Our agency buys equipment for police, fire and civil protection services through an open framework tender. Crews need a multirotor drone with a stabilised zoom camera and a loudspeaker, to search, watch and warn the public.

1. Supply 4,000 aircraft a year.
2. Carry 6 kg in all, camera and loudspeaker included. Our other equipment clamps to two round rails, 12 mm in diameter at 155 mm centres, with at least 250 mm of length.
3. Fly for 18 minutes on one set of batteries with camera and loudspeaker fitted.
4. Weigh no more than 13 kg in that state, batteries included.
5. If one motor stops at full load, the aircraft must still come down under control.
6. Keep the turning propellers within a circle of 1.9 m. Packed, the aircraft stands in a van bay 750 mm square and 700 mm high. One person packs it without tools; the loudspeaker may come off.
7. No battery may exceed 100 Wh, the limit for carriage by air. Batteries change without tools and can't be plugged in upside down.
8. The camera looks all round, from 20 degrees above level to straight down. On flights without the loudspeaker, the landing gear must stay out of level and downward views.
9. Spoken warnings must be understood on the ground from a height of 50 m.
10. Withstand a level landing at 3 g with full load.
11. Work outdoors from -10 to 40 °C, with dew on the aircraft.
12. A crew changes a damaged propeller in the field with one hexagon key.
13. We expect a maker with machining, sheet and tube work, casting, forging, plastics and rubber moulding, printing, finishing, board assembly and cable making, and with trade suppliers of motors, cells, optics, radio equipment and fasteners.

# The design

**What 15 kg asks of the rotors**

I budget 11 kg for the aircraft with batteries, camera and loudspeaker. Those two payloads take 1.9 kg, so 4.1 kg remains for the rails and take-off mass is 15.1 kg, or 148 N. If one rotor of six stops and its opposite is throttled back, four must carry 148 / 4 = 37 N each. I therefore want 50 N from each rotor, which also gives twice the hover thrust, or about 1.7 times under the current cap set below.

**Six rotors inside the circle**

Four rotors would be simplest, but three can't hold the aircraft level by thrust alone. Eight on arms of the same length could have propellers of only 400 mm, with a quarter less disc area than six of 533 mm. Six it is.

The six shafts stand 566.5 mm from the centre, and equally far from each other, so the tip circles clear by about 33 mm. The swept circle is about 1.66 m. Propellers of 610 mm would still fit the 1.9 m limit, but their arms, hanging down for transport, would reach about 520 mm below hinges that stand 502 mm high.

At 4,800 rpm a propeller needs about 1.4 N m for 50 N. A motor of 130 rpm/V gives 0.073 N m per ampere, so its rated 25 A allow 1.8 N m. Direct drive needs no gearbox. Each blade, about 30 g at a mean radius of 117 mm, pulls with 0.9 kN; I take 1 kN for its 8 mm pivot.

**Batteries where the arms leave room**

One large pack would break the 100 Wh limit. Six packs of 22.2 V and 4.5 Ah hold 99.9 Wh each and fill the six gaps between the arms. Two in series make 44.4 V, and three such pairs run in parallel. At a mean draw of 1.8 kW, 18 minutes take 540 of 599 Wh. Hover at 11 kg should need about 1.25 kW: 105 W of ideal power a rotor at half overall efficiency.

Squeeze levers release each pack. A rib under its case stops an upturned pack 25 mm short of the plug.

**Arms that thrust locks by itself**

Arms that swing sideways would meet the battery faces, which stand at 203 mm radius, outside the hinges at 171 mm. So they fold down. The hinge pin lies low, and thrust presses the root's shoulders onto the bracket about 27 mm above it. At 50 N and 409 mm that is 20 N m, or about 760 N on the stop. The red knob's eccentric lip only takes up play and holds the arm against drooping.

The arm is a 28 x 0.8 mm tube of 7075-T6. At the end of its clamp the stress is 50 N x 369 mm / 452 mm³ = 41 MPa, and the motor rises by about 1.8 mm. Two 1.5 mm plates of the same alloy, 45 mm apart, hold hinges, battery bays and posts.

**Legs that leave the picture but bear a landing**

Fixed legs would stand in the camera's view. These swing 70 degrees outward until they are level, with even their antennas about 100 mm above the lens axis.

A 3 g landing at 15.1 kg puts 222 N on each skid, 155 mm outside the leg's pivot: 34 N m. A servo with 3.2 N m of stall torque can't hold that directly. I put a crank and link between them and let the knee pass dead centre onto a pin. The link then carries 34 N m / 43 mm = 790 N, but its lever on the crank is only 4.8 mm. The pin takes that 3.8 N m, and a bush in the bracket takes the force, so the servo holds nothing.

Lifting should need about 1.1 N m at the servo, to be measured. The spring helps chiefly at the start, with 8.7 N x 60 mm = 0.5 N m. The 25 x 0.8 mm leg tube sees 76 N x 396 mm / 357 mm³ = 84 MPa in bending.

**Camera in front, horn behind**

The camera hangs from three direct-drive motors with hollow shafts. It stands off the pan axis by 10 and 18 mm so that the assembly balances. Tilting about 0.35 kg of camera means an inertia near 0.0004 kg m², which 0.1 N m turns briskly. Four dampers of 2 N/mm under some 0.7 kg give 17 Hz, well below the rotors' 48 Hz in hover. A slip ring serves pan; roll and tilt have stop pins that protect their lead.

Speech from 50 m needs a horn. A straight one with the same path would be at least 145 mm longer, so I fold the path round a reflector. The horn points 45 degrees down and back, and hangs from a bar between the legs. Its rim lies 0.4 mm above a second bar between the skids, which catches it in a landing. Both bars come off by thumb screws.

The price is that the bars tie the legs together. With the loudspeaker on, the legs stay down and in view, and a link in its plug keeps the leg servos without power. The lower bar has no such guard if it is left on alone, and legs jammed half-way could fold on landing. A switch in its fork must block lifting but never lowering, in case it fails in flight; that costs a lead down the leg. The model doesn't have it, so this guard is missed: the switch's seat in the fork, its sealing against dew and the lead's way along the skid, up the leg and past the pivot have still to be worked out.

**What 4,000 a year pays for**

- **Castings:** motor mounts, hinge brackets, leg sockets and retract brackets are die-cast in A380. Draft is 0.7 to 1.5 degrees on most faces. Tube sockets are cast with stock, then bored and slit.
- **Mouldings:** clamps and arm roots are PA6-GF30, covers and battery bays PC-ABS, battery cases its V0 grade, and the horn ASA. Slides form cross bores.
- **Flat parts and tube:** the large plates are cut flat and chamfered. Hub caps and retract links are stamped. Arms, legs, skids and rails are sawn tube with no machined ends.
- **Bought:** motor kits, bearings, servos, gimbal motors, zoom block, horn driver, radio, connectors and standard screws.

**Wires through hinges**

Two power wires and a signal lead leave the centre between the bays, make a slack loop before the hinge and run inside the arm to the controller under the motor. The mount's finned lid cools it. Bays and arms use opposite connector halves, so their leads can't be exchanged. The antenna leads run down the legs. The flight, power and speed controller boards are to be varnished against dew.

**Building and repairing it**

The lower plate takes radio, power board, hinge brackets and retract brackets. Then come arms, bays, rail hangers and legs, their power leads plugged in while the frame is open. The top deck with the flight controller closes it; knobs, mast, covers, rails, gimbal, horn, propellers and batteries follow.

A propeller leaves by four M3 screws. Changing an arm is a workshop job, because its plug lies under a deck held by 42 screws.

**Check against the brief**

1. 4,000 a year: the processes suit it, but capacity isn't shown. Motor mounts alone come to 24,000; cycle times, tool numbers and suppliers' output have still to be worked out.
2. Payload: met on the 11 kg budget, and thrust also allows for the 11.6 kg estimated below; 6 kg including 1.9 kg of camera and loudspeaker; rails of 12 mm at 155 mm, 300 mm long for the 250 asked, with 152 mm clear between their hangers. Whether any equipment needs 250 mm in one piece is to be asked of the buyer; if so, the hangers must be redrawn and, for use beside the camera, the rails lengthened.
3. 18 minutes: met by calculation at 1.8 kW in mild weather; at -10 °C to be tested. Hover at 15.1 kg should last about 16.
4. 13 kg: met on the 11 kg budget, and still met if the parts come to about 11.6 kg, as I estimate; to be weighed.
5. Motor failure: thrust suffices at 37 N of 50 N; control, probably without heading, is to be tested.
6. Size: met, 1.66 m turning, and about 670 x 560 x 585 mm packed. The horn must come off before the rear arms fold.
7. Batteries: met, 99.9 Wh, latched by hand and keyed.
8. View: range met, with pan of 320 degrees each way and tilt from 30 up to 120 down. The legs lift only with both bars removed. Their antennas then end about 10 degrees above the lens axis, the skids about 15 (191 mm up at 720 mm), and both would show at wide zoom, where such cameras usually see over 15 degrees up. In level and downward views the zoom must therefore be limited, which the model doesn't provide yet, to keep the picture's upper edge within 8 degrees above level, which costs about half the width of a level picture. In level hover that clears the antennas by about 10 - 8 = 2 degrees. When the aircraft leans further to one side, as in wind, an antenna comes into the picture: clear view not met. Whether it is enough to keep the nose into the wind and pan the camera has still to be worked out and tested.
9. Speech at 50 m: to be tested with the 25 W driver.
10. 3 g landing: the tubes hold by calculation. The skids, standing on their end caps, see most: 111 N x 247 mm / 178 mm³ = 154 MPa, where 7075-T6 yields at about 500. Castings and plastic clamps have still to be calculated, and the whole drop-tested. A landing on one skid end is not covered, nor one on legs that the lower bar has jammed.
11. -10 to 40 °C and dew: to be tested. The aircraft is not made for rain.
12. Propeller: met, one 2.5 mm key.
13. Maker: the parts are designed for the processes and suppliers listed; who makes them is still to be settled.

One margin would be thin: a full-thrust burst of 115 A would put 38 A through each pack's 40 A fuse. Fuses are usually loaded to three quarters at most, and one that blows in flight may take the others with it. The flight controller must therefore cap the total at 3 x 30 = 90 A, a setting still to be made; four rotors at full thrust need only 77 A.

Next:

1. Work out and wire the switch, and try the legs with the bar on.
2. Try the cap with one rotor stopped.
3. Settle the view when the aircraft leans; if heading and pan can't clear it, the antennas must move up the legs and, for leans beyond about 15 - 8 = 7 degrees, the skids must swing higher too.
4. Limit the zoom and check the picture, level and leaning.

The first two hold up release for flight, the last two delivery.

design.py (build123d, millimetres) builds the pieces and their assembly, and ends with product, the parts list, where each made piece names the folder of its shop programs. Its other words: bodies: what moves as one, the first standing still; joins: how the copies of a body hold; joints: a tree, each at 0 in the pose drawn; stops: copies that meet at the end of a range; loops: pins that close a linkage; followers: pushed along until they touch; springs: their two ends; cables: drawn only; order: each copy with the way it comes from, and how far; show: about six seconds of the product at work; limbs: a latch, tab or flap that bends as part of its piece; carries: the load of its use; yearly: how many are made in a year; spec: the ratings, loads, sizes and flows of such a product; drives: what moves each axis; tools: tool points with their payload; balances: it walks, flies, swims or balances. Part 1 of 4:

FILE: design.py
"""Heavy-lift hexacopter with folding arms, retracting legs, a gimbal camera and a horn loudspeaker. Forward is -y."""
import math
from functools import cache

from build123d import *


def sin(angle):
    return math.sin(math.radians(angle))


def cos(angle):
    return math.cos(math.radians(angle))


def tan(angle):
    return math.tan(math.radians(angle))


def polar(angle, along, across=0):
    return along * cos(angle) - across * sin(angle), along * sin(angle) + across * cos(angle)


DRAFT, SEAT_DRAFT, CORE_DRAFT, PEG_DRAFT = 1.5, 0.7, 0.55, 12
INSIDE_R, THIN_INSIDE_R = 1, 0.8  # inside corners of mouldings: half the wall
PITCH = {2.5: 0.45, 3: 0.5, 4: 0.7, 5: 0.8}
CLEAR = {2.2: 2.6, 2.5: 2.9, 3: 3.4, 4: 4.5}
PILOT = {2.2: 1.75, 2.9: 2.3}  # for thread-forming screws
CLINCH_HOLE = {3: 4.2, 4: 5.4}
BOARD_HOLE, LEAD_HOLE = 3.2, 3
LUG_R, LUG_HALF, LUG_SEAT, LUG_GAP, SLIT = 4.6, 6, 3.6, 4.4, 1.5  # the lugs of every slit clamp
SAW_D, SAW_W, SAW_DIP = 32, 0.5, 0.8  # die-cast clamps are sawn, so that their lugs meet before the wall yields
RIVET_D, RIVET_HOLE, RIVET_HEAD = 3.2, 3.3, 6.7  # ISO 15977; one at each end of an arm or leg clocks and locks it
PEG_D, PEG_PLAY, PEG_H = 3, 0.15, 1.4  # what is screwed to the lower plate stands on pegs

# Centre frame
ARM_ANGLES = range(0, 360, 60)
BAY_ANGLES = range(30, 390, 60)
PLATE_T, LOWER_Z, DECK_H = 1.5, 495, 45
UNDER_Z, TOP_Z = LOWER_Z - PLATE_T, LOWER_Z + DECK_H + PLATE_T
PLATE_TIP, PLATE_NECK = (164, 29), (150, 38)  # along and across an arm
PLATE_WINDOW = (82, 134, -30, 30)  # under each bay
PLATE_BREAK = 0.3  # chamfer on the cut edges that a hand meets
POST_R = 97
GROMMET_HOLE, GROMMET_BORE = 20, 15
TOP_GROMMETS, LOWER_GROMMETS = [(0, -47), (0, 47)], [(-57, 0), (57, 0)]

# Arm hinge and lock
HINGE_R, HINGE_Z, DIHEDRAL, PIVOT_D = 171, 502, 8, 5
FOLD, SIDE_FOLD = 95, 86  # the two side arms come down on the legs
BRACKET_R, CHEEK_Y, CHEEK_T, BRACKET_PIN, BRACKET_PIN_D, STOP_R = 155, 16, 3.4, 6.5, 2.2, 165
HINGE_PIN_L, NUT_WASHER_T = 35.2, 0.8
ARM_D, ARM_WALL, ARM_E, ARM_START = 28, 0.8, 23, 1  # ARM_E: the tube's axis above the hinge
ROOT_D, ROOT_L, ROOT_CLAMP, ROOT_SLIT, ROOT_HALF, ROOT_RIVET = 33, 40, 33, 16, 14.2, 18
KNOB_R, KNOB_H, KNOB_BRIDGE, KNOB_LIP, KNOB_NOSE, KNOB_TAIL, KNOB_PEG, KNOB_TURN = 146, 15, 7, 26, 30, 11, 8.5, 60
KNOB_CAM, KNOB_SPARE = 2, 12  # the lip is eccentric and wedges the arm onto its stop; the spare turn takes up tolerance and wear
KNOB_PIN_D, KNOB_PIN_L = 6, 10
DETENT_R, DETENT_SLOT = 10.5, 2  # a ball plunger drops into the plate where the knob is locked
PLUNGER_D, PLUNGER_L, PLUNGER_SLOT, BALL_D, BALL_OUT = 4, 9, (0.6, 0.7), 2.5, 0.8
PLUNGER_Z = BALL_OUT - (BALL_D - math.sqrt(BALL_D ** 2 - DETENT_SLOT ** 2)) / 2

# Motor mount
WHEELBASE = 1133
MOUNT_D, MOUNT_TOP, MOUNT_DECK, MOUNT_RIM, MOUNT_WALL = 72, 12, 2.5, -11, 1.8
MOUNT_MOUTH, MOUNT_SEAT, MOUNT_CLAMP, MOUNT_LUG_HALF, MOUNT_SLIT, MOUNT_RIVET = -86, -53, -78, 6, 18, -62
LENS_D, LENS_Z = 7, -3
LID_T, LID_GAP, PAD_T, BOARD_T = 1.6, 0.2, 1, 1.6
LID_Z = MOUNT_RIM - LID_GAP
ESC_D, ESC_Z = 66, LID_Z + PAD_T
ESC_PADS, ESC_PHASES, ESC_SIGNAL = (-22, 6.6), (-6, 12.5), -27
ESC_SCREWS = [polar(a, 29.5) for a in (60, 145, 215, 300)]

# Motor 6010, heights from its foot
MOTOR_D, MOTOR_H, BASE_D, BASE_T, BASE_RIM, BASE_BOSS = 67, 25, 66, 2.5, 5, 6
SPIGOT_D, SPIGOT_H, TOWER_D, TOWER_FOOT, TOWER_H, TOWER_BORE = 20, 2, 21, 24, 18.5, 14.4
STATOR_D, STATOR_Z, STATOR_H, SLOTS, POLES = 60, 8, 10, 24, 28
RING_BORE, RING_Z, BELL_NOSE, BELL_Z, BELL_T, BELL_HUB = 64.4, 6, 19, 21, 3, 29
SHAFT_D, SHAFT_SEAT, SHAFT_HEAD, SHAFT_END, SHAFT_TOP, SHAFT_PRESS = 7.98, 8.5, 10, -5, 27.5, 0.025
GROOVE_D, GROOVE_W, CIRCLIP_T = 7.6, 0.9, 0.8  # DIN 471, 8 x 0.8
SHIM_T = 0.5  # it keeps the circlip off the bearing's outer ring
GROOVE_Z = -SPIGOT_H - SHIM_T - CIRCLIP_T
BEARING_BORE, BEARING_D, BEARING_SEAT, BEARING_W = 8, 16, 15.985, 5  # 688, in N7 seats; a wave spring preloads them while the retaining compound on the shaft cures
MOTOR_SCREWS = [polar(a, 16) for a in range(45, 360, 90)]
HUB_SCREWS = [polar(a, 11) for a in range(45, 360, 90)]
PHASE_R, PHASE_WIRE = 23, 2.3  # silicone wire, 18 AWG

# Propeller 21 x 7 inch
PROP_D, PROP_PITCH, BLADE_PIVOT, BLADE_EYE, BLADE_T, BLADE_SWING = 533, 178, 21, 10, 5, 93
BLADE_CAMBER, ROTOR_RPM = 0.055, 4800  # over 50 N of thrust at 1.4 N m
HUB_T, HUB_CAP_T, HUB_CAP_EYE, HUB_CAP_WAIST, WASHER_T = 6, 2, 16, 9, 0.5  # the waist leaves the four hub screws free
BLADE_Z = MOTOR_H + HUB_T + WASHER_T + BLADE_T / 2
BLADE_PIN_D, BLADE_PIN_L = 8, BLADE_T + 2 * WASHER_T + HUB_CAP_T  # each blade pulls with 1 kN
# radius, leading edge, trailing edge, thickness, land at the edges, share of the full pitch
BLADE_ROWS = [(33, 10, -10, 5, 5, 0), (43, 10, -11, 4.7, 3, 0.1), (57, 12, -18, 4.5, 1.4, 0.52), (75, 16, -27, 4.3, 0.9, 0.88), (98, 18, -31, 4, 0.8, 1),
              (130, 17, -29, 3.5, 0.8, 1), (165, 15, -25, 3, 0.8, 1), (200, 12, -21, 2.5, 0.8, 1), (232, 9, -17, 2, 0.8, 1), (254, 5, -13, 1.6, 0.8, 1), (PROP_D / 2, -1, -10, 1.2, 0.8, 1)]
PROP_ANGLE = 0  # from its arm
HANDS = {1: 1, 2: -1, 3: 1, 4: -1, 5: 1, 6: -1}  # 1: anticlockwise from above
MOTOR_X = (WHEELBASE / 2 - HINGE_R + (ARM_E + MOUNT_TOP + BLADE_Z) * sin(DIHEDRAL)) / cos(DIHEDRAL)
ARM_L = MOTOR_X + MOUNT_SEAT - ARM_START

# Battery and bay, from the middle of the bay's mouth
BAY_R, BAY_Z, BAY_L, BAY_W, BAY_H, BAY_WALL = 181, LOWER_Z + DECK_H / 2, 111, 72.6, 41.6, 1.4
BAY_PART, BAY_FLARE, BAY_GRILLE, BAY_LIP, GRILLE_H, BAY_PEG = 20.4, 45.6, 31, 3, 2, 4.6
PILLARS = [(x, y) for x in (-73, -48) for y in (-46, 46)]
LATCH_T, LATCH_HALF, LATCH_GAP, LATCH_ROOT, LATCH_TIP, BARB_H, LATCH_TURN = 1.6, 7, 0.8, 19, -8, 1.5, 5  # pinching the head's two ribbed pads frees the pack
LATCH_RIBS = [3 + 2.2 * k for k in range(5)]
KEY_Y, KEY_W, KEY_H, KEY_L = 20, 2, 2.5, 25  # a rib under the case stops an upturned pack 25 short of its plug
HEAD_W, HEAD_H, HEAD_BACK, HEAD_FRONT, HEAD_WALL = 86, 42.4, 1.5, 22, 2
CASE_PLAY, CASE_WALL, CASE_L, CASE_R = 0.3, 1.3, 108.4, 3.5
CELLS, CELLS_FRONT, CELL_PAD = (104, 64, 33.4), 6, (80, 50, 2.5)  # between their foam pads the cells have 12% of room to swell
PLUG_W, PLUG_H, PLUG_PLAY = 20, 10, 0.1
GAUGE_BOARD, GAUGE_X, GAUGE_SCREWS = (78, 36), 11.7, [(-34.5, 0), (34.5, 0)]
GAUGE_PADS = (29, 11)
BUTTON_Y, BUTTON_D, CHARGE_LAMPS = 21, 14, (-25, -16, -7, 2)

# Covers and avionics
COVER_R, COVER_SIDE, COVER_H, COVER_CROWN, COVER_WALL, COVER_TAB = 77, 26, 38, 47, 1.8, 2.5
COVER_TAB_ANGLES, COVER_SCREW_R = (60, 180, 300), 81
COVER_SCREWS = [polar(a, COVER_SCREW_R) for a in COVER_TAB_ANGLES]
NOTCH_W, NOTCH_H = 14, 9
FAN_Z, FAN_T, FAN_SCREWS = 19, 10, [(-12, -12), (12, 12)]
CONTROL_BOARD, CONTROL_Z, CONTROL_LID_H, CONTROL_SKIRT = (64, 48), 6, 15, 3  # board and lid float on four gel mounts, at 29 Hz
BAROMETER, STATUS_LAMP, STATUS_AT = (18, 7), (26, 13, 7), (0, 142)
CONTROL_SCREWS = [(x, y) for x in (-28, 28) for y in (-20, 20)]
POWER_D, POWER_POST, POWER_SCREWS = 100, 6.5, [polar(a, 30) for a in range(45, 360, 90)]
BAY_PAD_R, ARM_PAD_R, POWER_BUS_R, POWER_OUTLETS = 44, 45, 36, [(18, 2), (16, -8)]
XT_BODY, XT_MALE, XT_FEMALE, XT_NOSE, XT_PITCH, XT_HOLE = (15.6, 8.2), 16, 8, 7, 7.2, 4.5  # XT60; the board has male halves for the bays and female ones for the arms, so their leads can't be swapped
CONTROL_PLUGS, CONTROL_OPENING = (13, 0, -13), (44, 30, 12.5)
RADIO, RADIO_EAR, RADIO_SCREWS = (68, 48, 19), 2.5, [(-29, 0), (29, 0)]

# Mast
MAST_AT, MAST_WAY, MAST_PIVOT, MAST_SCREWS, MAST_FOOT_T = (126, -10), -78, 10, (-11, 12), 3
TONGUE_R, TONGUE_HALF, MAST_SEAT, MAST_SOCKET_H = 4.4, 2.2, 10.5, 36
MAST_D, MAST_WALL, MAST_L = 5, 0.8, 168
PUCK_D, PUCK_WALL, PUCK_RIM, PUCK_H, PUCK_LEAD = 63, 1.6, 4, 14, 8

# Legs; along a leg, sizes count from its pivot
LEG_X, LEG_LEAN, LEG_E, LEG_L = 100, 20, -11, 484
LEG_D, LEG_WALL, LEG_SEAT, LEG_MOUTH, LEG_CLAMP, LEG_HALF, LEG_SLIT, LEG_RIVET = 25, 0.8, 53, 88, 83, 12, 11, 62
NECK_HALF, NECK_FLANGE, NECK_WEB, NECK_SOLID = 11, 4, 5, 9
EAR_T, EAR_H = 5, 17  # the ear backs the link's boss up to just under the link
RING_S, RING_W, RING_REACH, ANTENNA_S, ANTENNA_D, ANTENNA_L, ANTENNA_SEAT = 221, 10, 21, 422, 15, 92, 15
TEE_H, TEE_SEAT, TEE_HALF, TEE_CLAMP, TEE_RIVET = 42, 12, 28, 36, 24
SKID_D, SKID_WALL, SKID_L, CAP_D, CAP_L, CAP_END = 18, 0.8, 550, 28, 34, 5
LEG_Z = CAP_D / 2 + LEG_L * cos(LEG_LEAN) - LEG_E * sin(LEG_LEAN)
SKID_X = LEG_X + LEG_L * sin(LEG_LEAN) + LEG_E * cos(LEG_LEAN)
FLANGE_T, FORK_T, LEG_PIN_L, LEG_EYE, LEG_PLAY, GATE_FLAT = 3, 4.4, 32.3, 11.6, 0.08, 5.35
SERVO_AT, SERVO_WALL_Y, SERVO_WALL_T, SERVO_WALL_H = (152, 450), 32.6, 5, 55
RETRACT_PEGS = [(8, 0), (51, 0)]
FORK_RIB_T, FORK_TIE_X, FORK_TIE_H, FORK_BRACE_X, FORK_BRACE_H = 4, 2.8, 14, (6.5, 17), 23  # ribs take the landing load from the fork to the servo's wall
FLANGE_NOTCH, FLANGE_NOTCH_R, FLANGE_BEAD_AT, FLANGE_BEAD_T = (64, 20), 10, (59, 5), 4.6  # the flange is thicker round its notch for the folded arm
SERVO_SCREWS = [(x, y) for x in (-34.85, 14.65) for y in (-5, 5)]  # standard 40 x 20 servo
# The crank's turn lifts the leg by 70 degrees; at each end it lies past dead centre on a pin, and the servo holds nothing
CRANK_L, CRANK_Y, CRANK_T, CRANK_W, CRANK_HUB, CRANK_ANGLE, CRANK_TURN, STOP_PIN_AT, STOP_PIN_L = 32.5, 22.1, 5, 12, 15, -154, 257, 25, 10
JOURNAL_D, JOURNAL_L, JOURNAL_PLAY, CRANK_SINK, BUSH_D, BUSH_L = 12, 13.2, 0.03, 3, 14, 12  # the landing load goes into the bracket by a bush
SERVO_FLANGE, SPLINE_Z, SPLINE_L = 2.5, 11.9, 3.5
BUSH_Y = CRANK_Y + CRANK_T + 1
SERVO_Y = CRANK_Y + CRANK_T + JOURNAL_L + SPLINE_Z - SERVO_FLANGE
LINK_T, LINK_W, LINK_PIN_D, LINK_PIN_L, LINK_ON_LEG = 3, 12, 6, 4, (-36, -54)
LINK_Y = CRANK_Y - LINK_PIN_L
KNEE = Vector(SERVO_AT) + Vector(polar(CRANK_ANGLE, CRANK_L))
LINK_END = Vector(LEG_X, LEG_Z) + Vector(polar(LEG_LEAN, *LINK_ON_LEG))
LINK_L = (LINK_END - KNEE).length
STOP_PINS = [Vector(SERVO_AT) + Vector(polar(CRANK_ANGLE + turn, STOP_PIN_AT, way * (CRANK_W / 2 + 2))) for turn, way in ((0, -1), (CRANK_TURN, 1))]
SPRING_TOP = Vector(159, 484)
SPRING_END = Vector(LEG_X, LEG_Z) + Vector(polar(LEG_LEAN, LEG_E + RING_REACH, -RING_S))
SPRING_L = (SPRING_END - SPRING_TOP).length

# Payload rails: 12 mm tubes at 155 mm
RAIL_D, RAIL_WALL, RAIL_X, RAIL_Z, RAIL_L = 12, 1, 77.5, 432, 300
HANGER_X, HANGER_Y = polar(60, POST_R)
HANGER_T, HANGER_HALF, HANGER_PEGS = 3, 6, [(-39, 0), (39, 0)]
RAIL_CLAMPS, RAIL_CLAMP_FOOT = (-134, -102), 9
RAIL_SCREW_X = RAIL_X - RAIL_D / 2 - LUG_GAP

# Gimbal and camera
GIMBAL_Y, CAMERA_Z, GIMBAL_PLATE_T, DAMPER_H = -138, 257, 2, 15
CAMERA_X, CAMERA_Y = 10, -18  # off the pan axis by so much that roll and pan balance
DAMPERS = [(x, y) for x in (-44, 44) for y in (-44, 44)]
GIMBAL_TOP = RAIL_Z - RAIL_CLAMP_FOOT
POD_Z, POD_H, POD_D, POD_FOOT, POD_WALL = GIMBAL_TOP - 2 * GIMBAL_PLATE_T - DAMPER_H, 48, 84, 70, 2
POD_SCREWS, POD_GROMMET = [polar(a, 28) for a in (30, 150, 270)], (0, 22)
MODULE_T, MODULE_Y, MODULE_POST, MODULE_SCREWS = 2, -8, 10, [(-15, 0), (15, 0)]  # the gimbal's controller
GIMBAL_MOTOR_D, GIMBAL_MOTOR_H, GIMBAL_BORE = 42, 20, 8
GIMBAL_SCREWS, PAN_LEADS = [polar(a, 12) for a in (60, 180, 300)], (0, 12)
SLIP_D, SLIP_L = 6.5, 12  # slip ring in the pan motor's shaft
YOKE_T, YOKE_W, YOKE_WALL, YOKE_R, YOKE_END, YOKE_ACCESS, CAMERA_ROOM = 10, 30, 1.5, 30, 21, 5.2, 62  # the arms are box tubes
# Roll and tilt have no slip ring: a pin in each arm stops the next link just beyond its range
YOKE_PIN_R, YOKE_PIN_D, YOKE_PIN_PRESS, ROLL_PIN_L, TILT_PIN_L = 25, 4, 0.02, 35, 28
TILT_PEGS, TILT_PEG_D, TILT_PEG_CORE, TILT_PEG_H = [polar(a, YOKE_PIN_R) for a in (135, 315)], 5, 2.2, 6  # on the camera's side
PAN_REACH = CAMERA_Y + CAMERA_ROOM + YOKE_T + GIMBAL_MOTOR_H
PAN_Z = POD_Z - POD_H - GIMBAL_MOTOR_H
CAMERA_W, CAMERA_H, CAMERA_L, CAMERA_WALL, BEZEL_L, CAMERA_PAD, CAMERA_LENS, CAMERA_HATCH = 62, 68, 98, 2, 8, 32, 42, 30
BLOCK_SCREWS = [(-15, 0), (15, 0)]
# the legs of each arm's middle line, between its two motors' axes
PAN_ARM = PAN_REACH + YOKE_T / 2, PAN_Z - YOKE_T / 2 - CAMERA_Z
ROLL_ARM = CAMERA_PAD + GIMBAL_MOTOR_H + YOKE_T / 2 - CAMERA_X, CAMERA_ROOM + YOKE_T / 2

# Horn and its bars; along the horn, sizes count from its back
HORN_D, HORN_L, HORN_WALL, HORN_TILT, HORN_Y = 220, 300, 2, 45, 126
HORN_NECK, HORN_SEAM, HORN_PIVOT, HORN_FLOOR, HORN_BOSS = 88, 55, 69.5, 95, 53
HORN_FLARE = [(45, HORN_FLOOR), (50, 140), (60, 190), (77, 240), (96, 278), (107, HORN_L - 6)]
THROAT_D, THROAT_END, REFLECTOR_D, REFLECTOR_Z = 26, 185, 60, 112
DRIVER_SCREWS = [polar(a, 35) for a in (90, 210, 330)]
HORN_LEAD, HORN_BACK_WALL, DRIVER_L = (25, 0), 3, 46
BUSH_HOLE, BUSH_FLATS, BUSH_PANEL, CORD_D = 8, 7.3, 1.6, 3.8  # strain relief bushing
AMP_X, AMP_Z, AMP_SCREWS = -20, 10, [(0, -18), (0, 18)]
BAR, BAR_WALL, BAR_END, BAR_SLEEVE, BAR_PLAY = 12, 1, 8, 6, 0.1
CLIP_WALL, CLIP_CHEEK, CLIP_HALF, CLIP_BOSS, THUMB_TURNS = 2.5, 3, 6.5, 4.2, 25
LEG_CLIP, SKID_CLIP = (LEG_D, 42, 6, 40, LEG_LEAN), (SKID_D, 38, 10, 30, 0)  # bore, length, where the bar's line meets the axis, reach of the screw, slant of the fork
CLIP_S, SKID_CLIP_TURN = RING_S - RING_W / 2, 20
BAR_ON_LEG = Vector(LEG_X, LEG_Z) + Vector(polar(LEG_LEAN, LEG_E, LEG_CLIP[2] - CLIP_S))
HORN_BAR_X, HORN_BAR_Z = BAR_ON_LEG.X - LEG_CLIP[3], BAR_ON_LEG.Y
HORN_AWAY, SKID_BAR_AWAY = 650, 60
SKID_BAR_X, SKID_BAR_Y, SKID_BAR_Z = SKID_X - SKID_CLIP[3] * cos(SKID_CLIP_TURN), 211, CAP_D / 2 + SKID_CLIP[3] * sin(SKID_CLIP_TURN)
STIRRUP_T, STIRRUP_W, STIRRUP_R, STIRRUP_END, STIRRUP_SCREWS = 2.5, 20, 6, 9, (-30, 30)
STIRRUP_L = HORN_Y - BAR / 2 - STIRRUP_T / 2
STIRRUP_SPAN = 2 * HORN_BOSS + STIRRUP_T

# Shoulder screws: diameter, length, thread, its length
HINGE_SCREW, LEG_SCREW, BLADE_SCREW = (PIVOT_D, HINGE_PIN_L, 4, 7), (PIVOT_D, LEG_PIN_L, 4, 7), (BLADE_PIN_D, BLADE_PIN_L, 5, HUB_T)
KNOB_SCREW, LINK_SCREW = (KNOB_PIN_D, KNOB_PIN_L, 4, 4.5), (LINK_PIN_D, LINK_PIN_L, 4, 5)
SHOULDER_HEADS, SHOULDER_HEAD_H, SHOULDER_PLAY = {5: (9, 3), 6: (9, 3), 8: (12, 4)}, 3, 0.02  # head and key by diameter

X, Y, Z = Vector(1, 0, 0), Vector(0, 1, 0), Vector(0, 0, 1)
CUT = Mode.SUBTRACT


def hole(at, along, d, depth, ream=False):
    return dict(at=tuple(at), along=tuple(along), d=d, depth=depth, ream=ream)


def tapped(at, along, size, depth):
    return dict(at=tuple(at), along=tuple(along), d=round(size - PITCH[size], 2), depth=depth + 3 * PITCH[size], tap=size, tap_depth=depth)


def sleeve_holes(places, up):
    return [hole(X * x + up * way * BAR / 2, up * -way, d, 3) for x in places for way, d in ((1, BAR_SLEEVE + 0.1), (-1, CLEAR[4]))]


# Holes that are drilled after casting or sawing
BRACKET_HOLES = [*[tapped((0, y, z), way, 3, 7.5) for y in (-CHEEK_Y, CHEEK_Y) for z, way in ((0, Z), (DECK_H, -Z))],
                 hole((HINGE_R - BRACKET_R, -CHEEK_Y - CHEEK_T / 2, HINGE_Z - LOWER_Z), Y, PIVOT_D, 39, ream=True)]
ROOT_HOLES = [hole((0, -ROOT_HALF, 0), Y, PIVOT_D + 0.1, 2 * ROOT_HALF + 2), hole((ROOT_RIVET, -ROOT_D / 2, ARM_E), Y, RIVET_HOLE, 5)]
KNOB_HOLES = [hole((0, 0, 0), Z, KNOB_PIN_D + 0.07, KNOB_PIN_L + 3, ream=True), tapped((DETENT_R, 0, PLUNGER_Z), Z, PLUNGER_D, KNOB_PIN_L + 1)]
ARM_HOLES = [hole((0, -ARM_D / 2, x - ARM_START), Y, RIVET_HOLE, 3) for x in (ROOT_RIVET, MOTOR_X + MOUNT_RIVET)]
LEG_HOLES = [hole((0, -LEG_D / 2, z - TEE_SEAT), Y, RIVET_HOLE, 3) for z in (TEE_RIVET, LEG_L - LEG_RIVET)]
TEE_HOLES = [hole((-LEG_D / 2 - 2.5, 0, TEE_RIVET), X, RIVET_HOLE, 5)]
MOUNT_LUG_Z = -ARM_D / 2 - LUG_GAP
MOUNT_HOLES = [*[tapped((*p, ESC_Z + BOARD_T), Z, 2.5, 7) for p in ESC_SCREWS], hole((MOUNT_D / 2, 0, LENS_Z), -X, LENS_D, 4),
               hole((MOUNT_CLAMP, -MOUNT_LUG_HALF, MOUNT_LUG_Z), Y, CLEAR[3], MOUNT_LUG_HALF), tapped((MOUNT_CLAMP, MOUNT_LUG_HALF, MOUNT_LUG_Z), -Y, 3, 7),
               hole((MOUNT_RIVET, -ARM_D / 2 - MOUNT_WALL, 0), Y, RIVET_HOLE, 4)]
BASE_HOLES = [tapped((*p, 0), Z, 3, BASE_BOSS + 1) for p in MOTOR_SCREWS]
BELL_HOLES = [tapped((*p, MOTOR_H), -Z, 3, 7) for p in HUB_SCREWS]
HUB_HOLES = [*[hole((*p, HUB_T), -Z, CLEAR[3], HUB_T + 2) for p in HUB_SCREWS], *[tapped((x, 0, HUB_T), -Z, BLADE_SCREW[2], HUB_T + 2) for x in (-BLADE_PIVOT, BLADE_PIVOT)]]
RETRACT_HOLES = [hole((0, -LEG_HALF - FORK_T, LEG_Z - UNDER_Z), Y, PIVOT_D, 36, ream=True),
                 *[tapped((SERVO_AT[0] - LEG_X + x, SERVO_Y, SERVO_AT[1] - UNDER_Z + z), -Y, 4, 7) for x, z in SERVO_SCREWS],
                 *[hole((pin.X - LEG_X, SERVO_WALL_Y, pin.Y - UNDER_Z), -Y, 3.98, 7.5, ream=True) for pin in STOP_PINS],
                 hole((SERVO_AT[0] - LEG_X, BUSH_Y + BUSH_L, SERVO_AT[1] - UNDER_Z), -Y, BUSH_D, BUSH_L + 3, ream=True),
                 tapped((SPRING_TOP.X - LEG_X, LINK_PIN_L / 2, SPRING_TOP.Y - UNDER_Z), Y, 4, 7)]
CRANK_HOLES = [tapped((CRANK_L, 0, CRANK_T), -Z, 4, CRANK_T + 1.5)]
LEG_LUG_X = LEG_E - LEG_D / 2 - LUG_GAP - 1
SOCKET_HOLES = [hole((0, -LEG_EYE, 0), Y, PIVOT_D + 0.02, 27, ream=True), tapped((LINK_ON_LEG[0], LINK_Y, LINK_ON_LEG[1]), -Y, 4, 6.5),
                hole((LEG_LUG_X, -LUG_HALF, -LEG_CLAMP), Y, CLEAR[3], LUG_HALF), tapped((LEG_LUG_X, LUG_HALF, -LEG_CLAMP), -Y, 3, 7),
                hole((LEG_E, -LEG_D / 2 - 2, -LEG_RIVET), Y, RIVET_HOLE, 4)]
MAST_FOOT_HOLES = [hole((0, -5, MAST_PIVOT), Y, 3.2, 12)]
STIRRUP_HOLES = [*[hole((0, 0, z), way, CLEAR[4], 4) for z, way in ((-STIRRUP_T / 2, Z), (STIRRUP_SPAN + STIRRUP_T / 2, -Z))],
                 *[hole((STIRRUP_L + STIRRUP_T / 2, 0, STIRRUP_SPAN / 2 + z), -X, CLEAR[4], 4) for z in STIRRUP_SCREWS]]
HORN_BAR_HOLES = sleeve_holes((-HORN_BAR_X, HORN_BAR_X), Z) + sleeve_holes(STIRRUP_SCREWS, -Y)
SKID_BAR_HOLES = sleeve_holes((-SKID_BAR_X, SKID_BAR_X), Z)

# Hole patterns that the plates share with what is screwed to them
POSTS = [polar(a, POST_R) for a in ARM_ANGLES]
BRACKET_SCREWS = [polar(a, BRACKET_R, y) for a in ARM_ANGLES for y in (-CHEEK_Y, CHEEK_Y)]
PIN_HOLE = BRACKET_PIN_D + PEG_PLAY
TOP_PINS, LOWER_PINS = ([polar(a, BRACKET_R + way * BRACKET_PIN, y) for a in ARM_ANGLES for way in ways for y in (-CHEEK_Y, CHEEK_Y)] for ways in ((-1, 1), (-1,)))
BAY_TOP_SCREWS = [polar(a, BAY_R + x, y) for a in BAY_ANGLES for x, y in PILLARS]
BAY_LOWER_SCREWS = [polar(a, BAY_R + x, y) for a in BAY_ANGLES for x, y in PILLARS[:2]]
KNOBS = [polar(a, KNOB_R) for a in ARM_ANGLES]
LOWER_PEGS = [polar(a, *p) for a in (0, 180) for p in [*[(LEG_X + x, y) for x, y in RETRACT_PEGS], *[(x, HANGER_Y) for x, _ in HANGER_PEGS]]]
LOWER_NUTS = COVER_SCREWS + RADIO_SCREWS
TOP_NUTS = [*COVER_SCREWS, *CONTROL_SCREWS, *[(MAST_AT[0] + x * cos(MAST_WAY), MAST_AT[1] + x * sin(MAST_WAY)) for x in MAST_SCREWS]]


# ---------------------------------------------------------------- Sketches and features that many pieces use

def flat(z):
    return Plane.XY.offset(z)


def side(y=0):
    """Sketch x and z; a pad of positive height grows toward -y."""
    return Plane.XZ.offset(-y)


def end(x=0):
    return Plane.YZ.offset(x)


def poly(points, r=0):
    with BuildSketch() as sketch:
        Polygon(*points, align=None)
        if r:
            fillet(sketch.vertices(), r)
    return sketch.sketch


def rect(x0, x1, y0, y1, r=0):
    return poly([(x0, y0), (x1, y0), (x1, y1), (x0, y1)], r)


def panel(w, h, r=0):
    return rect(-w / 2, w / 2, -h / 2, h / 2, r)


def mirrored(half, r=0):
    return poly([*half, *[(x, -y) for x, y in reversed(half)]], r)


def discs(d, places=((0, 0),)):
    with BuildSketch() as sketch:
        with Locations(*places):
            Circle(d / 2)
    return sketch.sketch


def hexagon(flats, x=0):
    return poly([(x + u, v) for u, v in (polar(a, flats / 2 / cos(30)) for a in range(30, 390, 60))])


def flatted(d, flats):
    with BuildSketch() as sketch:
        Circle(d / 2)
        Rectangle(d, flats, mode=Mode.INTERSECT)
    return sketch.sketch


def hull(*circles):
    """The taut outline round circles (x, y, r), given anticlockwise."""
    corners = []
    for (x0, y0, r0), (x1, y1, r1) in zip(circles, (*circles[1:], circles[0])):
        out = math.degrees(math.atan2(y1 - y0, x1 - x0) - math.acos((r0 - r1) / math.hypot(x1 - x0, y1 - y0)))
        corners.append((Vector(x0, y0) + Vector(polar(out, r0)), Vector(x1, y1) + Vector(polar(out, r1))))
    with BuildSketch() as sketch:
        with BuildLine():
            for (a, b), (c, _) in zip(corners, (*corners[1:], corners[0])):
                Line(a, b)
                TangentArc(b, c, tangent=b - a)
        make_face()
    return sketch.sketch


def around(outline, angles):
    return [outline.rotate(Axis.Z, a) for a in angles]


def pad(outlines, height, on=Plane.XY, draft=0, both=False, mode=Mode.ADD):
    """Extrudes outlines from a plane; they narrow by the draft."""
    faces = [f for o in (outlines if isinstance(outlines, list) else [outlines]) for f in o.faces()]
    up = [Solid.extrude(f, Z * abs(height)) for f in faces]
    if draft:
        up = [s.draft(s.faces() - s.faces().filter_by(Plane.XY), Plane.XY, draft) for s in up]
    down = [s.mirror(Plane.XY) for s in up] if both or height < 0 else []
    add([on.location * s for s in (up + down if both else down or up)], mode=mode)


def tub(outline, height, on, draft, r):
    """A pad as a body of its own, its far edges rounded."""
    with BuildPart(mode=Mode.PRIVATE) as part:
        pad(outline, height, on, draft)
        fillet(part.faces().sort_by(Axis(on.origin, on.z_dir * height))[-1].edges(), r)
    return part.part


def spun(profile, on=Plane.XY, mode=Mode.ADD):
    """Revolves a profile, a sketch or points (r, z), about the plane's normal."""
    section = Plane(on.origin, x_dir=on.x_dir, z_dir=-on.y_dir).location * (poly(profile) if isinstance(profile, list) else profile)
    revolve(section.faces(), Axis(on.origin, on.z_dir), mode=mode)


def ring(bore, d, z0, z1, on=Plane.XY, mode=Mode.ADD):
    spun([(bore / 2, z0), (d / 2, z0), (d / 2, z1), (bore / 2, z1)], on, mode)


def socket(d, mouth, floor, on=Plane.XY):
    """A bore with a lead-in at its mouth."""
    lead = math.copysign(0.5, floor - mouth)
    spun([(0, mouth), (d / 2 + 0.5, mouth), (d / 2, mouth + lead), (d / 2, floor), (0, floor)], on, CUT)


def drill(holes):
    for h in holes:
        r, depth = h["d"] / 2, h["depth"]
        mouth = [(h["tap"] / 2, -0.3), (h["tap"] / 2, h["tap_depth"]), (r, h["tap_depth"])] if "tap" in h else [(r, -0.3)]
        spun([(0, -0.3), *mouth, (r, depth), (0, depth + r / tan(59))], Plane(h["at"], z_dir=h["along"]), CUT)


def lug_plane(origin, toward):
    """On a tube's axis, x toward the clamp screw, which lies along y."""
    return Plane(origin, x_dir=toward, z_dir=-Y)


def clamp_lugs(on, bore, reach):
    pad(hull((bore / 2 - 1, 0, LUG_R), (reach, 0, LUG_R)), LUG_HALF, on, DRAFT, both=True)


def clamp_slit(on, reach, span):
    pad(rect(0, reach + LUG_R + 8, *span), SLIT / 2, on, both=True, mode=CUT)


def sawn_slit(mouth, bore, length):
    """A slitting saw runs in from a socket's mouth, on the side of its plane's x."""
    across, out = Plane(mouth.origin, x_dir=mouth.x_dir, z_dir=-mouth.y_dir), (bore + SAW_D) / 2 - SAW_DIP
    pad(hull((out, -SAW_D / 2, SAW_D / 2), (out, length, SAW_D / 2)), SAW_W / 2, across, both=True, mode=CUT)


def clamp_seats(on, reach, counterbore=True):
    """The screw's hole, the seat of its head and the trap of its nut."""
    pad(discs(CLEAR[3], [(reach, 0)]), 2 * LUG_HALF, on, both=True, mode=CUT)
    pad(hexagon(5.7, reach), 10, on.offset(-LUG_SEAT - 10), CORE_DRAFT, mode=CUT)
    if counterbore:
        pad(discs(6.2, [(reach, 0)]), -10, on.offset(LUG_SEAT + 10), CORE_DRAFT, mode=CUT)


def pivot_core(half):
    """The lead for a pivot's hole along y, cored from both sides."""
    for way in (-1, 1):
        pad(discs(PIVOT_D - 0.6), way * half, side(way * half), 2, mode=CUT)


def tube(d, wall, length, holes=()):
    with BuildPart() as part:
        ring(d - 2 * wall, d, 0, length)
        drill(holes)
    return part.part


def plate(outline, thickness):
    with BuildPart() as part:
        pad(outline, thickness)
    return part.part


def pierced(outline, *openings):
    with BuildSketch() as sketch:
        add(outline)
        for opening in openings:
            add(opening, mode=CUT)
    return sketch.sketch


# ---------------------------------------------------------------- Centre frame

def plate_outline():
    corners = [(PLATE_NECK[0], -PLATE_NECK[1]), (PLATE_TIP[0], -PLATE_TIP[1]), PLATE_TIP, PLATE_NECK]
    return poly([polar(a, *p) for a in ARM_ANGLES for p in corners], 3)


def plate_window():
    return rect(*PLATE_WINDOW, 8)


def frame_plate(blank, open_holes=()):
    with BuildPart() as part:
        pad(blank, PLATE_T)
        rims = [wire for face in part.faces().filter_by(Plane.XY) for wire in face.wires() if wire.length > 4 * GROMMET_HOLE]
        chamfer([edge for wire in rims for edge in wire.edges()], PLATE_BREAK)
        if open_holes:
            with Locations(flat(PLATE_T)), Locations(*open_holes):
                CounterSinkHole(PIN_HOLE / 2, PIN_HOLE / 2 + PLATE_BREAK, PLATE_T, 90)
    return part.part


def top_plate_blank():
    with BuildSketch() as slots:  # for the knob's peg and its ball
        SlotArc(Edge.make_circle(KNOB_PEG, Plane((KNOB_R, 0, 0)), 181.3 - KNOB_SPARE, 178.7 + KNOB_TURN), 2.8)
        SlotArc(Edge.make_circle(DETENT_R, Plane((KNOB_R, 0, 0)), -KNOB_SPARE, 0), DETENT_SLOT)
    return pierced(plate_outline(), discs(CLEAR[3], POSTS + BRACKET_SCREWS), discs(3.6, BAY_TOP_SCREWS), discs(CLINCH_HOLE[3], TOP_NUTS), discs(CLINCH_HOLE[4], KNOBS),
                   discs(PIN_HOLE, TOP_PINS), discs(GROMMET_HOLE, TOP_GROMMETS), around(slots.sketch, ARM_ANGLES))


def make_top_plate():
    return frame_plate(top_plate_blank(), TOP_PINS)


def lower_plate_blank():
    spigots = [polar(a, BAY_R + x, y) for a in BAY_ANGLES for x, y in PILLARS[2:]]
    return pierced(plate_outline(), discs(CLEAR[3], POSTS + BRACKET_SCREWS), discs(3.6, BAY_LOWER_SCREWS),
                   discs(PIN_HOLE, LOWER_PINS), discs(PEG_D + PEG_PLAY, LOWER_PEGS), discs(BAY_PEG + 2 * PEG_PLAY, spigots),
                   discs(CLINCH_HOLE[3], LOWER_NUTS + POWER_SCREWS), discs(GROMMET_HOLE, LOWER_GROMMETS), around(plate_window(), BAY_ANGLES))


def make_lower_plate():
    return frame_plate(lower_plate_blank())


def cover_body(wall=0):
    """The cover's faceted outside, or with a wall the room in it."""
    inset, fall = wall / cos(30), wall * 0.25
    rows = [(COVER_R - inset, 0), (COVER_R - 1 - inset, COVER_SIDE - 0.7 * wall), (COVER_CROWN - fall, COVER_H - wall)]
    with BuildPart() as part:
        loft([flat(z).location * poly([polar(a, r) for a in ARM_ANGLES], 5 - wall).face() for r, z in rows], ruled=True)
        pad(poly([polar(a, COVER_CROWN - 3 + 2 * fall) for a in ARM_ANGLES], 5), -3, flat(COVER_H - wall), 35, mode=CUT)
        pad(poly([polar(a, COVER_CROWN - 10 - 2 * fall) for a in ARM_ANGLES], 4), 2, flat(COVER_H - 3 - wall), 35)
        if wall:
            fillet([edge for _, z in rows[1:] for edge in part.edges().filter_by(Plane.XY).filter_by_position(Axis.Z, z - 0.01, z + 0.01)], INSIDE_R)
    return part.part


def cover_notches():
    return around(rect(COVER_R * cos(30) - 5, COVER_R * cos(30) + 3, -NOTCH_W / 2, NOTCH_W / 2), BAY_ANGLES)


def make_cover():
    with BuildPart() as part:
        add(cover_body())
        pad(around(hull((COVER_R - 5, 0, 5), (COVER_SCREW_R, 0, 4.5)), COVER_TAB_ANGLES), COVER_TAB, draft=DRAFT)
        add(cover_body(COVER_WALL), mode=CUT)
        ceiling = COVER_H - 1 - COVER_WALL
        pad(discs(5.8, FAN_SCREWS), FAN_Z + FAN_T - ceiling, flat(ceiling), DRAFT)
        pad(discs(PILOT[2.9], FAN_SCREWS), 6.6, flat(FAN_Z + FAN_T), CORE_DRAFT, mode=CUT)
        pad(around(rect(33, 35, -13, 13, 0.8), BAY_ANGLES), -8, flat(COVER_H), CORE_DRAFT, mode=CUT)  # the fan draws through these
        pad(cover_notches(), NOTCH_H, draft=5, mode=CUT)
        pad(discs(CLEAR[3] + 0.2, COVER_SCREWS), COVER_TAB, mode=CUT)
    return part.part


def lid_openings():
    return [panel(CONTROL_OPENING[0], CONTROL_BOARD[1] + 12), panel(CONTROL_BOARD[0] + 12, CONTROL_OPENING[1])]


def make_controller_lid():
    w, h, wall = CONTROL_BOARD[0] + 2, CONTROL_BOARD[1] + 2, 1.5
    with BuildPart() as part:
        pad(panel(w + 2 * wall, h + 2 * wall, 4), CONTROL_LID_H - CONTROL_SKIRT, flat(CONTROL_SKIRT), DRAFT)
        fillet(part.edges().group_by(Axis.Z)[-1], 1.5)
        pad(panel(w, h, 2.5), CONTROL_LID_H - wall, draft=DRAFT, mode=CUT)
        pad(lid_openings(), CONTROL_OPENING[2], draft=5, mode=CUT)
        pad(discs(6.4, CONTROL_SCREWS), CONTROL_Z + BOARD_T + wall - CONTROL_LID_H, flat(CONTROL_LID_H - wall), DRAFT)
        pad(discs(CLEAR[3] + 0.2, CONTROL_SCREWS), CONTROL_LID_H, draft=CORE_DRAFT, mode=CUT)
    return part.part


def make_flight_board():
    return plate(pierced(panel(*CONTROL_BOARD, 2), discs(BOARD_HOLE, CONTROL_SCREWS)), BOARD_T)


def make_power_board():
    pins = [polar(a, r, way * XT_PITCH / 2) for angles, r in ((ARM_ANGLES, ARM_PAD_R), (BAY_ANGLES, BAY_PAD_R)) for a in angles for way in (-1, 1)]
    return plate(pierced(discs(POWER_D), discs(BOARD_HOLE, POWER_SCREWS), discs(XT_HOLE, pins)), BOARD_T)


# ---------------------------------------------------------------- Batteries

def latch_ways(outside):
    return [rect(way * (HEAD_W / 2 - 4), way * outside, -LATCH_HALF - LATCH_GAP, LATCH_HALF + LATCH_GAP) for way in (-1, 1)]


def bay_pocket():
    return tub(panel(BAY_W, BAY_H, 2.5), BAY_WALL - BAY_L, end(), CORE_DRAFT, THIN_INSIDE_R)


def make_battery_bay():
    half, high = BAY_W / 2 + BAY_WALL + 0.3, BAY_H / 2 + BAY_WALL
    back = half - BAY_L * tan(CORE_DRAFT)
    deck = [(-BAY_GRILLE, half - 0.3), (-12, half), (-4, BAY_FLARE), (0, BAY_FLARE)]
    parting = flat(BAY_PART)
    with BuildSketch() as grille:
        add(mirrored(deck))
        offset(amount=-1.4, kind=Kind.INTERSECTION, mode=CUT)
        add([rect(x - 0.5, x + 0.5, way * 14, way * BAY_FLARE) for x in (-26, -21, -16, -11) for way in (-1, 1)])
        add([rect(-6.5, -5.5, -BAY_FLARE, BAY_FLARE), *[rect(-BAY_GRILLE, 0, y - 0.5, y + 0.5) for y in (-14, 14)], *[rect(-11, 0, y - 0.5, y + 0.5) for y in (-36, 36)]])
        add(offset(mirrored(deck), -0.2, kind=Kind.INTERSECTION, mode=Mode.PRIVATE), mode=Mode.INTERSECT)
    with BuildSketch() as sleeve:
        add(mirrored([(-BAY_L, back), (-BAY_LIP, half), (-BAY_LIP, BAY_FLARE), (0, BAY_FLARE)]))
        add([rect(x - 1, x + 1, math.copysign(half - 2, y), y) for x, y in PILLARS])  # the pillars' webs
        fillet([v for v in sleeve.vertices() if v.X > 1 - BAY_L and abs(v.Y) < half + 1], THIN_INSIDE_R)
    with BuildPart() as part:
        pad(sleeve.sketch, -high - BAY_PART, parting, CORE_DRAFT)
        pad(mirrored([(-BAY_L, back), *deck]), high - BAY_PART, parting, CORE_DRAFT)
        pad(latch_ways(HEAD_W / 2 + CASE_PLAY), -BAY_LIP, end(), mode=CUT)
        pad(grille.sketch, GRILLE_H, flat(high))
        pad(rect(-26, -16, 26, half - 1), GRILLE_H - 0.5, flat(high))
        pad(rect(-27, -9, -11, 11, 1), 0.8, flat(high), DRAFT)  # the panel for the bay's number
        for z in (-DECK_H / 2, DECK_H / 2):
            pad(discs(6.4, PILLARS), z - BAY_PART, parting, CORE_DRAFT)
        pad(discs(BAY_PEG, PILLARS[2:]), -PEG_H, flat(-DECK_H / 2), PEG_DRAFT)
        for z in (-DECK_H / 2 - PEG_H, DECK_H / 2):
            pad(discs(PILOT[2.9] + 0.1, PILLARS), -z, flat(z), CORE_DRAFT, mode=CUT)
        pad(mirrored([(-KEY_L - 1, KEY_W / 2 + 0.5), (-3, KEY_W / 2 + 0.5), (1, KEY_W / 2 + 2)]), -DECK_H, Plane((0, KEY_Y, 0)), mode=CUT)
        add(bay_pocket(), mode=CUT)
        pad(rect(12 - BAY_L, -42, -26, 26, 6), 30, both=True, mode=CUT)  # cooling windows
        pad(panel(PLUG_W, PLUG_H), 4, end(-BAY_L - 1), mode=CUT)
    return part.part


def make_battery_case():
    w, h = BAY_W - 2 * CASE_PLAY, BAY_H - 2 * CASE_PLAY
    with BuildPart() as part:
        add(tub(panel(w, h, CASE_R), -CASE_L, end(), CORE_DRAFT, THIN_INSIDE_R + CASE_WALL))
        pad(rect(KEY_Y - KEY_W / 2, KEY_Y + KEY_W / 2, -h / 2 - KEY_H, 1 - h / 2), -KEY_L, end(), CORE_DRAFT)
        pad(pierced(panel(HEAD_W, HEAD_H, 3.5), latch_ways(HEAD_W)), HEAD_BACK, end())
        tongue = HEAD_W / 2 - HEAD_WALL - 0.15
        pad([rect(way * (tongue - 1.3), way * tongue, up * 10, up * 17) for way in (-1, 1) for up in (-1, 1)], 2, end(HEAD_BACK), 5)  # they locate the head for welding
        add(tub(panel(w - 2 * CASE_WALL, h - 2 * CASE_WALL, CASE_R - CASE_WALL), CASE_WALL - CASE_L - HEAD_BACK, end(HEAD_BACK), CORE_DRAFT, THIN_INSIDE_R), mode=CUT)
        pad(panel(PLUG_W, PLUG_H), 4, end(-CASE_L - 1), mode=CUT)
    return part.part


def lamp_slots(play=0):
    return [rect(y - 0.9 - play, y + 0.9 + play, -5 - play, 5 + play, 0.6) for y in CHARGE_LAMPS]


def make_battery_head():
    inside, edge = HEAD_FRONT - HEAD_WALL, HEAD_W / 2
    with BuildPart() as part:
        pad(panel(HEAD_W, HEAD_H, 3.5), HEAD_FRONT - HEAD_BACK, end(HEAD_BACK), SEAT_DRAFT)
        fillet(part.edges().group_by(Axis.X)[-1], 1.5)
        add(tub(panel(HEAD_W - 2 * HEAD_WALL, HEAD_H - 2 * HEAD_WALL, 1.5), inside - HEAD_BACK, end(HEAD_BACK), SEAT_DRAFT, INSIDE_R), mode=CUT)
        for way in (-1, 1):
            catch = -BAY_LIP - 0.05
            lever = [(inside, edge - LATCH_T - 0.3), (LATCH_TIP, edge - LATCH_T + 0.1), (LATCH_TIP, edge - 0.4), (catch - 0.8, edge + BARB_H), (catch, edge + BARB_H), (catch, edge),
                     (HEAD_BACK, edge), (inside, edge - 0.3)]
            pad(rect(0, LATCH_ROOT, way * (edge - 3), way * (edge + 1)), LATCH_HALF + LATCH_GAP, both=True, mode=CUT)
            pad(poly([(x, way * y) for x, y in lever]), LATCH_HALF, both=True)
            pad([rect(x, x + 1.1, way * (edge - 1), way * (edge + 0.9)) for x in LATCH_RIBS], LATCH_HALF, both=True)
        pad(discs(4.8, GAUGE_SCREWS), GAUGE_X + BOARD_T - inside, end(inside), DRAFT)
        pad(discs(PILOT[2.2], GAUGE_SCREWS), 6.2, end(GAUGE_X + BOARD_T), CORE_DRAFT, mode=CUT)
        pad([discs(BUTTON_D + 0.6, [(BUTTON_Y, 0)]), *lamp_slots(0.15)], HEAD_WALL, end(inside), mode=CUT)
    return part.part


def make_battery_key():
    """Four light bars, and the button on a springy neck."""
    inside = end(HEAD_FRONT - HEAD_WALL)
    with BuildPart() as part:
        pad([rect(CHARGE_LAMPS[0] - 4, CHARGE_LAMPS[-1] + 3, -8, 8, 1), rect(0, BUTTON_Y, -2, 2), discs(BUTTON_D + 2, [(BUTTON_Y, 0)])], -1.2, inside)
        pad([discs(BUTTON_D, [(BUTTON_Y, 0)]), *lamp_slots()], HEAD_WALL + 0.2, inside, 3)
    return part.part


def make_battery_board():
    leads = [(u * GAUGE_PADS[0], v * GAUGE_PADS[1]) for u in (-1, 1) for v in (-1, 1)]
    return plate(pierced(panel(*GAUGE_BOARD, 2), discs(CLEAR[2.2], GAUGE_SCREWS), discs(LEAD_HOLE, leads)), BOARD_T)


# ---------------------------------------------------------------- Arms

def hinge_bracket_casting():
    stop, nose = STOP_R - BRACKET_R, HINGE_R - BRACKET_R + 6.5
    with BuildPart() as part:
        pad([rect(-9, nose, y - CHEEK_T / 2, y + CHEEK_T / 2, 0.8) for y in (-CHEEK_Y, CHEEK_Y)], DECK_H, draft=SEAT_DRAFT)
        pad(discs(7.4, [(0, -CHEEK_Y), (0, CHEEK_Y)]), DECK_H, draft=SEAT_DRAFT)
        pad(rect(-9, 8, -CHEEK_Y, CHEEK_Y), 2.5, draft=SEAT_DRAFT)
        pad(rect(-1.3, 1.3, -CHEEK_Y, CHEEK_Y), 12, draft=DRAFT)
        pad(poly([(stop - 60 * tan(SEAT_DRAFT), 60), (stop - 14 * tan(SEAT_DRAFT), 14), (nose - 4, 13.5), (nose + 4, 5.5), (nose + 4, 60)], 1.5), 25, side(), both=True, mode=CUT)
        pins = [(x, y) for x in (-BRACKET_PIN, BRACKET_PIN) for y in (-CHEEK_Y, CHEEK_Y)]
        pad(discs(BRACKET_PIN_D, pins), PLATE_T, flat(DECK_H), PEG_DRAFT)
        pad(discs(BRACKET_PIN_D, pins[:2]), -PEG_H, draft=PEG_DRAFT)
    return part.part


def make_hinge_bracket():
    with BuildPart() as part:
        add(hinge_bracket_casting())
        drill(BRACKET_HOLES)
    return part.part


def level(r, z, fold=0):
    """A point of the frame, seen from the arm."""
    return polar(fold - DIHEDRAL, r - HINGE_R, z - HINGE_Z)


def behind_root(depth=30):
    return poly([level(STOP_R - z * tan(SEAT_DRAFT) - back, LOWER_Z + z) for z, back in ((11, 0), (70, 0), (70, depth), (11 - depth, depth))])

def arm_root_moulding():
    axis, lugs, reach = Plane((0, 0, ARM_E), x_dir=-Z, z_dir=X), lug_plane((ROOT_CLAMP, 0, ARM_E), -Z), ARM_D / 2 + LUG_GAP
    heel = [level(PLATE_TIP[0], z, FOLD) for z in (LOWER_Z + 1, UNDER_Z - 0.5)]
    lip = KNOB_R + math.sqrt(KNOB_LIP ** 2 - (4 + KNOB_CAM) ** 2)
    with BuildPart() as part:
        ring(0, ROOT_D, -8, ROOT_L, axis)
        pad(poly([level(STOP_R + r, z) for r, z in ((-2, 519), (3, 519), (3, 539), (-2, 539))]), CHEEK_Y + CHEEK_T / 2, side(), SEAT_DRAFT, both=True)  # shoulders
        pad(poly([level(r, TOP_Z + z) for r, z in ((lip - 8, -3), (lip, -3), (lip, KNOB_BRIDGE - 0.5), (lip - 8, KNOB_BRIDGE - 0.5))], 0.6), 4, side(), SEAT_DRAFT, both=True)  # the lock's lug
        for way in (-1, 1):
            pad(discs(2.8, [level(lip - 3.5, TOP_Z + 2.4)]), way * 2.8, side(way * 4), DRAFT, mode=CUT)
        pad(discs(11), ROOT_HALF, side(), SEAT_DRAFT, both=True)
        pad(rect(-2, 2, 3, 16), ROOT_HALF - 1, side(), SEAT_DRAFT, both=True)
        keel = [(0, -5), *heel, (ROOT_CLAMP - 2, 0.6)]
        pad(poly([*keel, *[(x, z + 2.6) for x, z in keel[::-1]]]), LUG_HALF - 0.5, side(), SEAT_DRAFT, both=True)
        pad(poly([(1, -4), (9, -6), (14, -4), (14, 8), (1, 8)]), 1.5, side(), DRAFT, both=True)
        clamp_lugs(lugs, ARM_D, reach)
        pad(behind_root(), 30, side(), both=True, mode=CUT)
        socket(ARM_D, ROOT_L, ARM_START, axis)
        ring(0, ARM_D - 3, -10, ARM_START, axis, CUT)
        pad(rect(ROOT_SLIT, ROOT_L, -10, ARM_E), SLIT / 2, side(), both=True, mode=CUT)
        clamp_seats(lugs, reach)
        pivot_core(ROOT_HALF)
    return part.part


def make_arm_root():
    with BuildPart() as part:
        add(arm_root_moulding())
        drill(ROOT_HOLES)
    return part.part


def lock_knob_moulding():
    bridge = flat(KNOB_BRIDGE)
    with BuildSketch() as skirt:
        add(mirrored([(-KNOB_TAIL, 4.9), (0, 6.9), (12, 5.9), (22, 10), (KNOB_NOSE + 2, 10)], 2))
        Circle(KNOB_NOSE, mode=Mode.INTERSECT)
    with BuildPart() as part:
        pad(skirt.sketch, 2.5, bridge, DRAFT)
        pad(mirrored([(0.3 - KNOB_TAIL, 4.6), (0, 6.6), (12, 4.4), (KNOB_NOSE - 1.5, 5.2)], 2), KNOB_H - KNOB_BRIDGE, bridge, DRAFT)
        pad(pierced(skirt.sketch, discs(2 * KNOB_LIP, [(0, -KNOB_CAM)])), -4, bridge, SEAT_DRAFT)
        pad(discs(KNOB_PIN_D + 4.4), -KNOB_BRIDGE, bridge, SEAT_DRAFT)
        pad(discs(2.6, [(-KNOB_PEG, 0)]), -KNOB_BRIDGE - PLATE_T, bridge, SEAT_DRAFT)
        pad(discs(8, [(DETENT_R, 0)]), PLUNGER_Z - KNOB_BRIDGE, bridge, SEAT_DRAFT)
        pockets = [discs(KNOB_PIN_D + 4), rect(-9.2, -6.2, -2.5, 2.5, 0.8), rect(6.4, 14.5, -2.5, 2.5, 0.8), rect(16, 26.5, -2.8, 2.8, 0.8)]
        pad(pockets, KNOB_PIN_L - WASHER_T - KNOB_H, flat(KNOB_H), SEAT_DRAFT, mode=CUT)
        pad([discs(KNOB_PIN_D - 0.4), discs(3, [(DETENT_R, 0)])], KNOB_H, draft=CORE_DRAFT, mode=CUT)
    return part.part


def make_lock_knob():
    with BuildPart() as part:
        add(lock_knob_moulding())
        drill(KNOB_HOLES)
    return part.part


def make_arm_tube():
    return tube(ARM_D, ARM_WALL, ARM_L, ARM_HOLES)


def mount_room():
    with BuildPart() as part:
        pad(discs(MOUNT_D - 2 * MOUNT_WALL), MOUNT_TOP - MOUNT_DECK - MOUNT_RIM, flat(MOUNT_RIM), DRAFT)
        fillet(part.edges().group_by(Axis.Z)[-1], 1)
    return part.part


def mount_core():
    """The cast hole of the socket, with stock for boring, and the cables' way into the cup."""
    return [(0, MOUNT_MOUTH), (ARM_D / 2 + 0.5, MOUNT_MOUTH), (ARM_D / 2 - 0.3, MOUNT_MOUTH + 0.8), (ARM_D / 2 - 1.2, MOUNT_SEAT), (8.2, -41), (7.8, -30), (0, -30)]


def motor_mount_casting():
    r, barrel, axis = MOUNT_D / 2, ARM_D / 2 + MOUNT_WALL, Plane((0, 0, 0), x_dir=-Z, z_dir=X)
    with BuildPart() as part:
        spun([(0, MOUNT_RIM), (r - 0.2, MOUNT_RIM), (r, 0), (r - 0.3, MOUNT_TOP - 1.2), (r - 1.5, MOUNT_TOP), (0, MOUNT_TOP)])
        spun([(0, MOUNT_MOUTH), (barrel, MOUNT_MOUTH), (barrel, MOUNT_SEAT + 1), (10, -40), (9.6, -31), (0, -31)], axis)
        pad(rect(MOUNT_CLAMP - 4.5, MOUNT_CLAMP + 4.5, -MOUNT_LUG_HALF, MOUNT_LUG_HALF, 1), -10, flat(MOUNT_LUG_Z + 6), SEAT_DRAFT)
        add(mount_room(), mode=CUT)
        bosses = [pierced(hull((x, y, 3.2), (x * 1.2, y * 1.2, 3.4)), pierced(discs(2 * MOUNT_D), discs(MOUNT_D - 1.2))) for x, y in ESC_SCREWS]
        pad(bosses, ESC_Z + BOARD_T - MOUNT_TOP + 2, flat(MOUNT_TOP - 2), DRAFT)
        spun(mount_core(), axis, CUT)
        pad([discs(SPIGOT_D + 0.4), discs(CLEAR[3] + 0.2, MOTOR_SCREWS), rect(-PHASE_R - 4, -PHASE_R + 4, -7, 7, 3)], -MOUNT_DECK, flat(MOUNT_TOP), 2, mode=CUT)
    return part.part


def make_motor_mount():
    with BuildPart() as part:
        add(motor_mount_casting())
        pad(discs(ARM_D), MOUNT_SEAT - MOUNT_MOUTH, end(MOUNT_MOUTH), mode=CUT)
        sawn_slit(Plane((MOUNT_MOUTH, 0, 0), x_dir=-Z, z_dir=X), ARM_D, MOUNT_SLIT)
        drill(MOUNT_HOLES)
    return part.part


def make_mount_lid():
    """Shuts the mount from below and cools the speed controller."""
    with BuildPart() as part:
        pad(discs(MOUNT_D - 0.4), -LID_T, draft=SEAT_DRAFT)
        fins = [rect(-x, x, y - 0.9, y + 0.9, 0.7) for y, x in ((-21, 10), (-15, 18), (-9, 28), (-3, 31), (3, 31), (9, 28), (15, 18), (21, 10))]
        pad(fins, -3, flat(-LID_T), 4)
        pad(discs(6, ESC_SCREWS), PAD_T, draft=5)
        pad(discs(CLEAR[2.5] + 0.2, ESC_SCREWS), LID_T + PAD_T, flat(-LID_T), mode=CUT)
    return part.part


def make_lamp_lens():
    with BuildPart() as part:
        pad(discs(LENS_D + 3), 1.6, draft=5)
        fillet(part.edges().group_by(Axis.Z)[-1], 1.2)
        pad(discs(LENS_D - 0.1), -1.8, draft=CORE_DRAFT)
    return part.part


def make_speed_board():
    return plate(pierced(discs(ESC_D), discs(CLEAR[2.5], ESC_SCREWS)), BOARD_T)


# ---------------------------------------------------------------- Motors and propellers

def motor_base_casting(stock=0):
    r = BASE_D / 2
    with BuildPart() as part:
        spun([(TOWER_BORE / 2 - stock, -SPIGOT_H - stock), (SPIGOT_D / 2 + stock, -SPIGOT_H - stock), (SPIGOT_D / 2 + 1.2 * stock, -stock), (r + stock, -stock),
              (r + 0.7 * stock, BASE_RIM), (r - 1.6, BASE_RIM), (r - 1.8, BASE_T), (TOWER_FOOT / 2 + 0.2, BASE_T), (TOWER_FOOT / 2, STATOR_Z + stock),
              (TOWER_D / 2 + 1.4 * stock, STATOR_Z + stock), (TOWER_D / 2 + 0.8 * stock, TOWER_H + stock), (TOWER_BORE / 2 - 2 * stock, TOWER_H + stock)])
        pad([hull((x, y, 3.4), (x * 0.75, y * 0.75, 3.4)) for x, y in MOTOR_SCREWS], BASE_BOSS - 1, flat(1), 3)
        pad(around(mirrored([(18, 7), (26, 14), (29.5, 5)], 2), range(0, 360, 90)), -5, flat(BASE_T + 0.5), 3, mode=CUT)
    return part.part
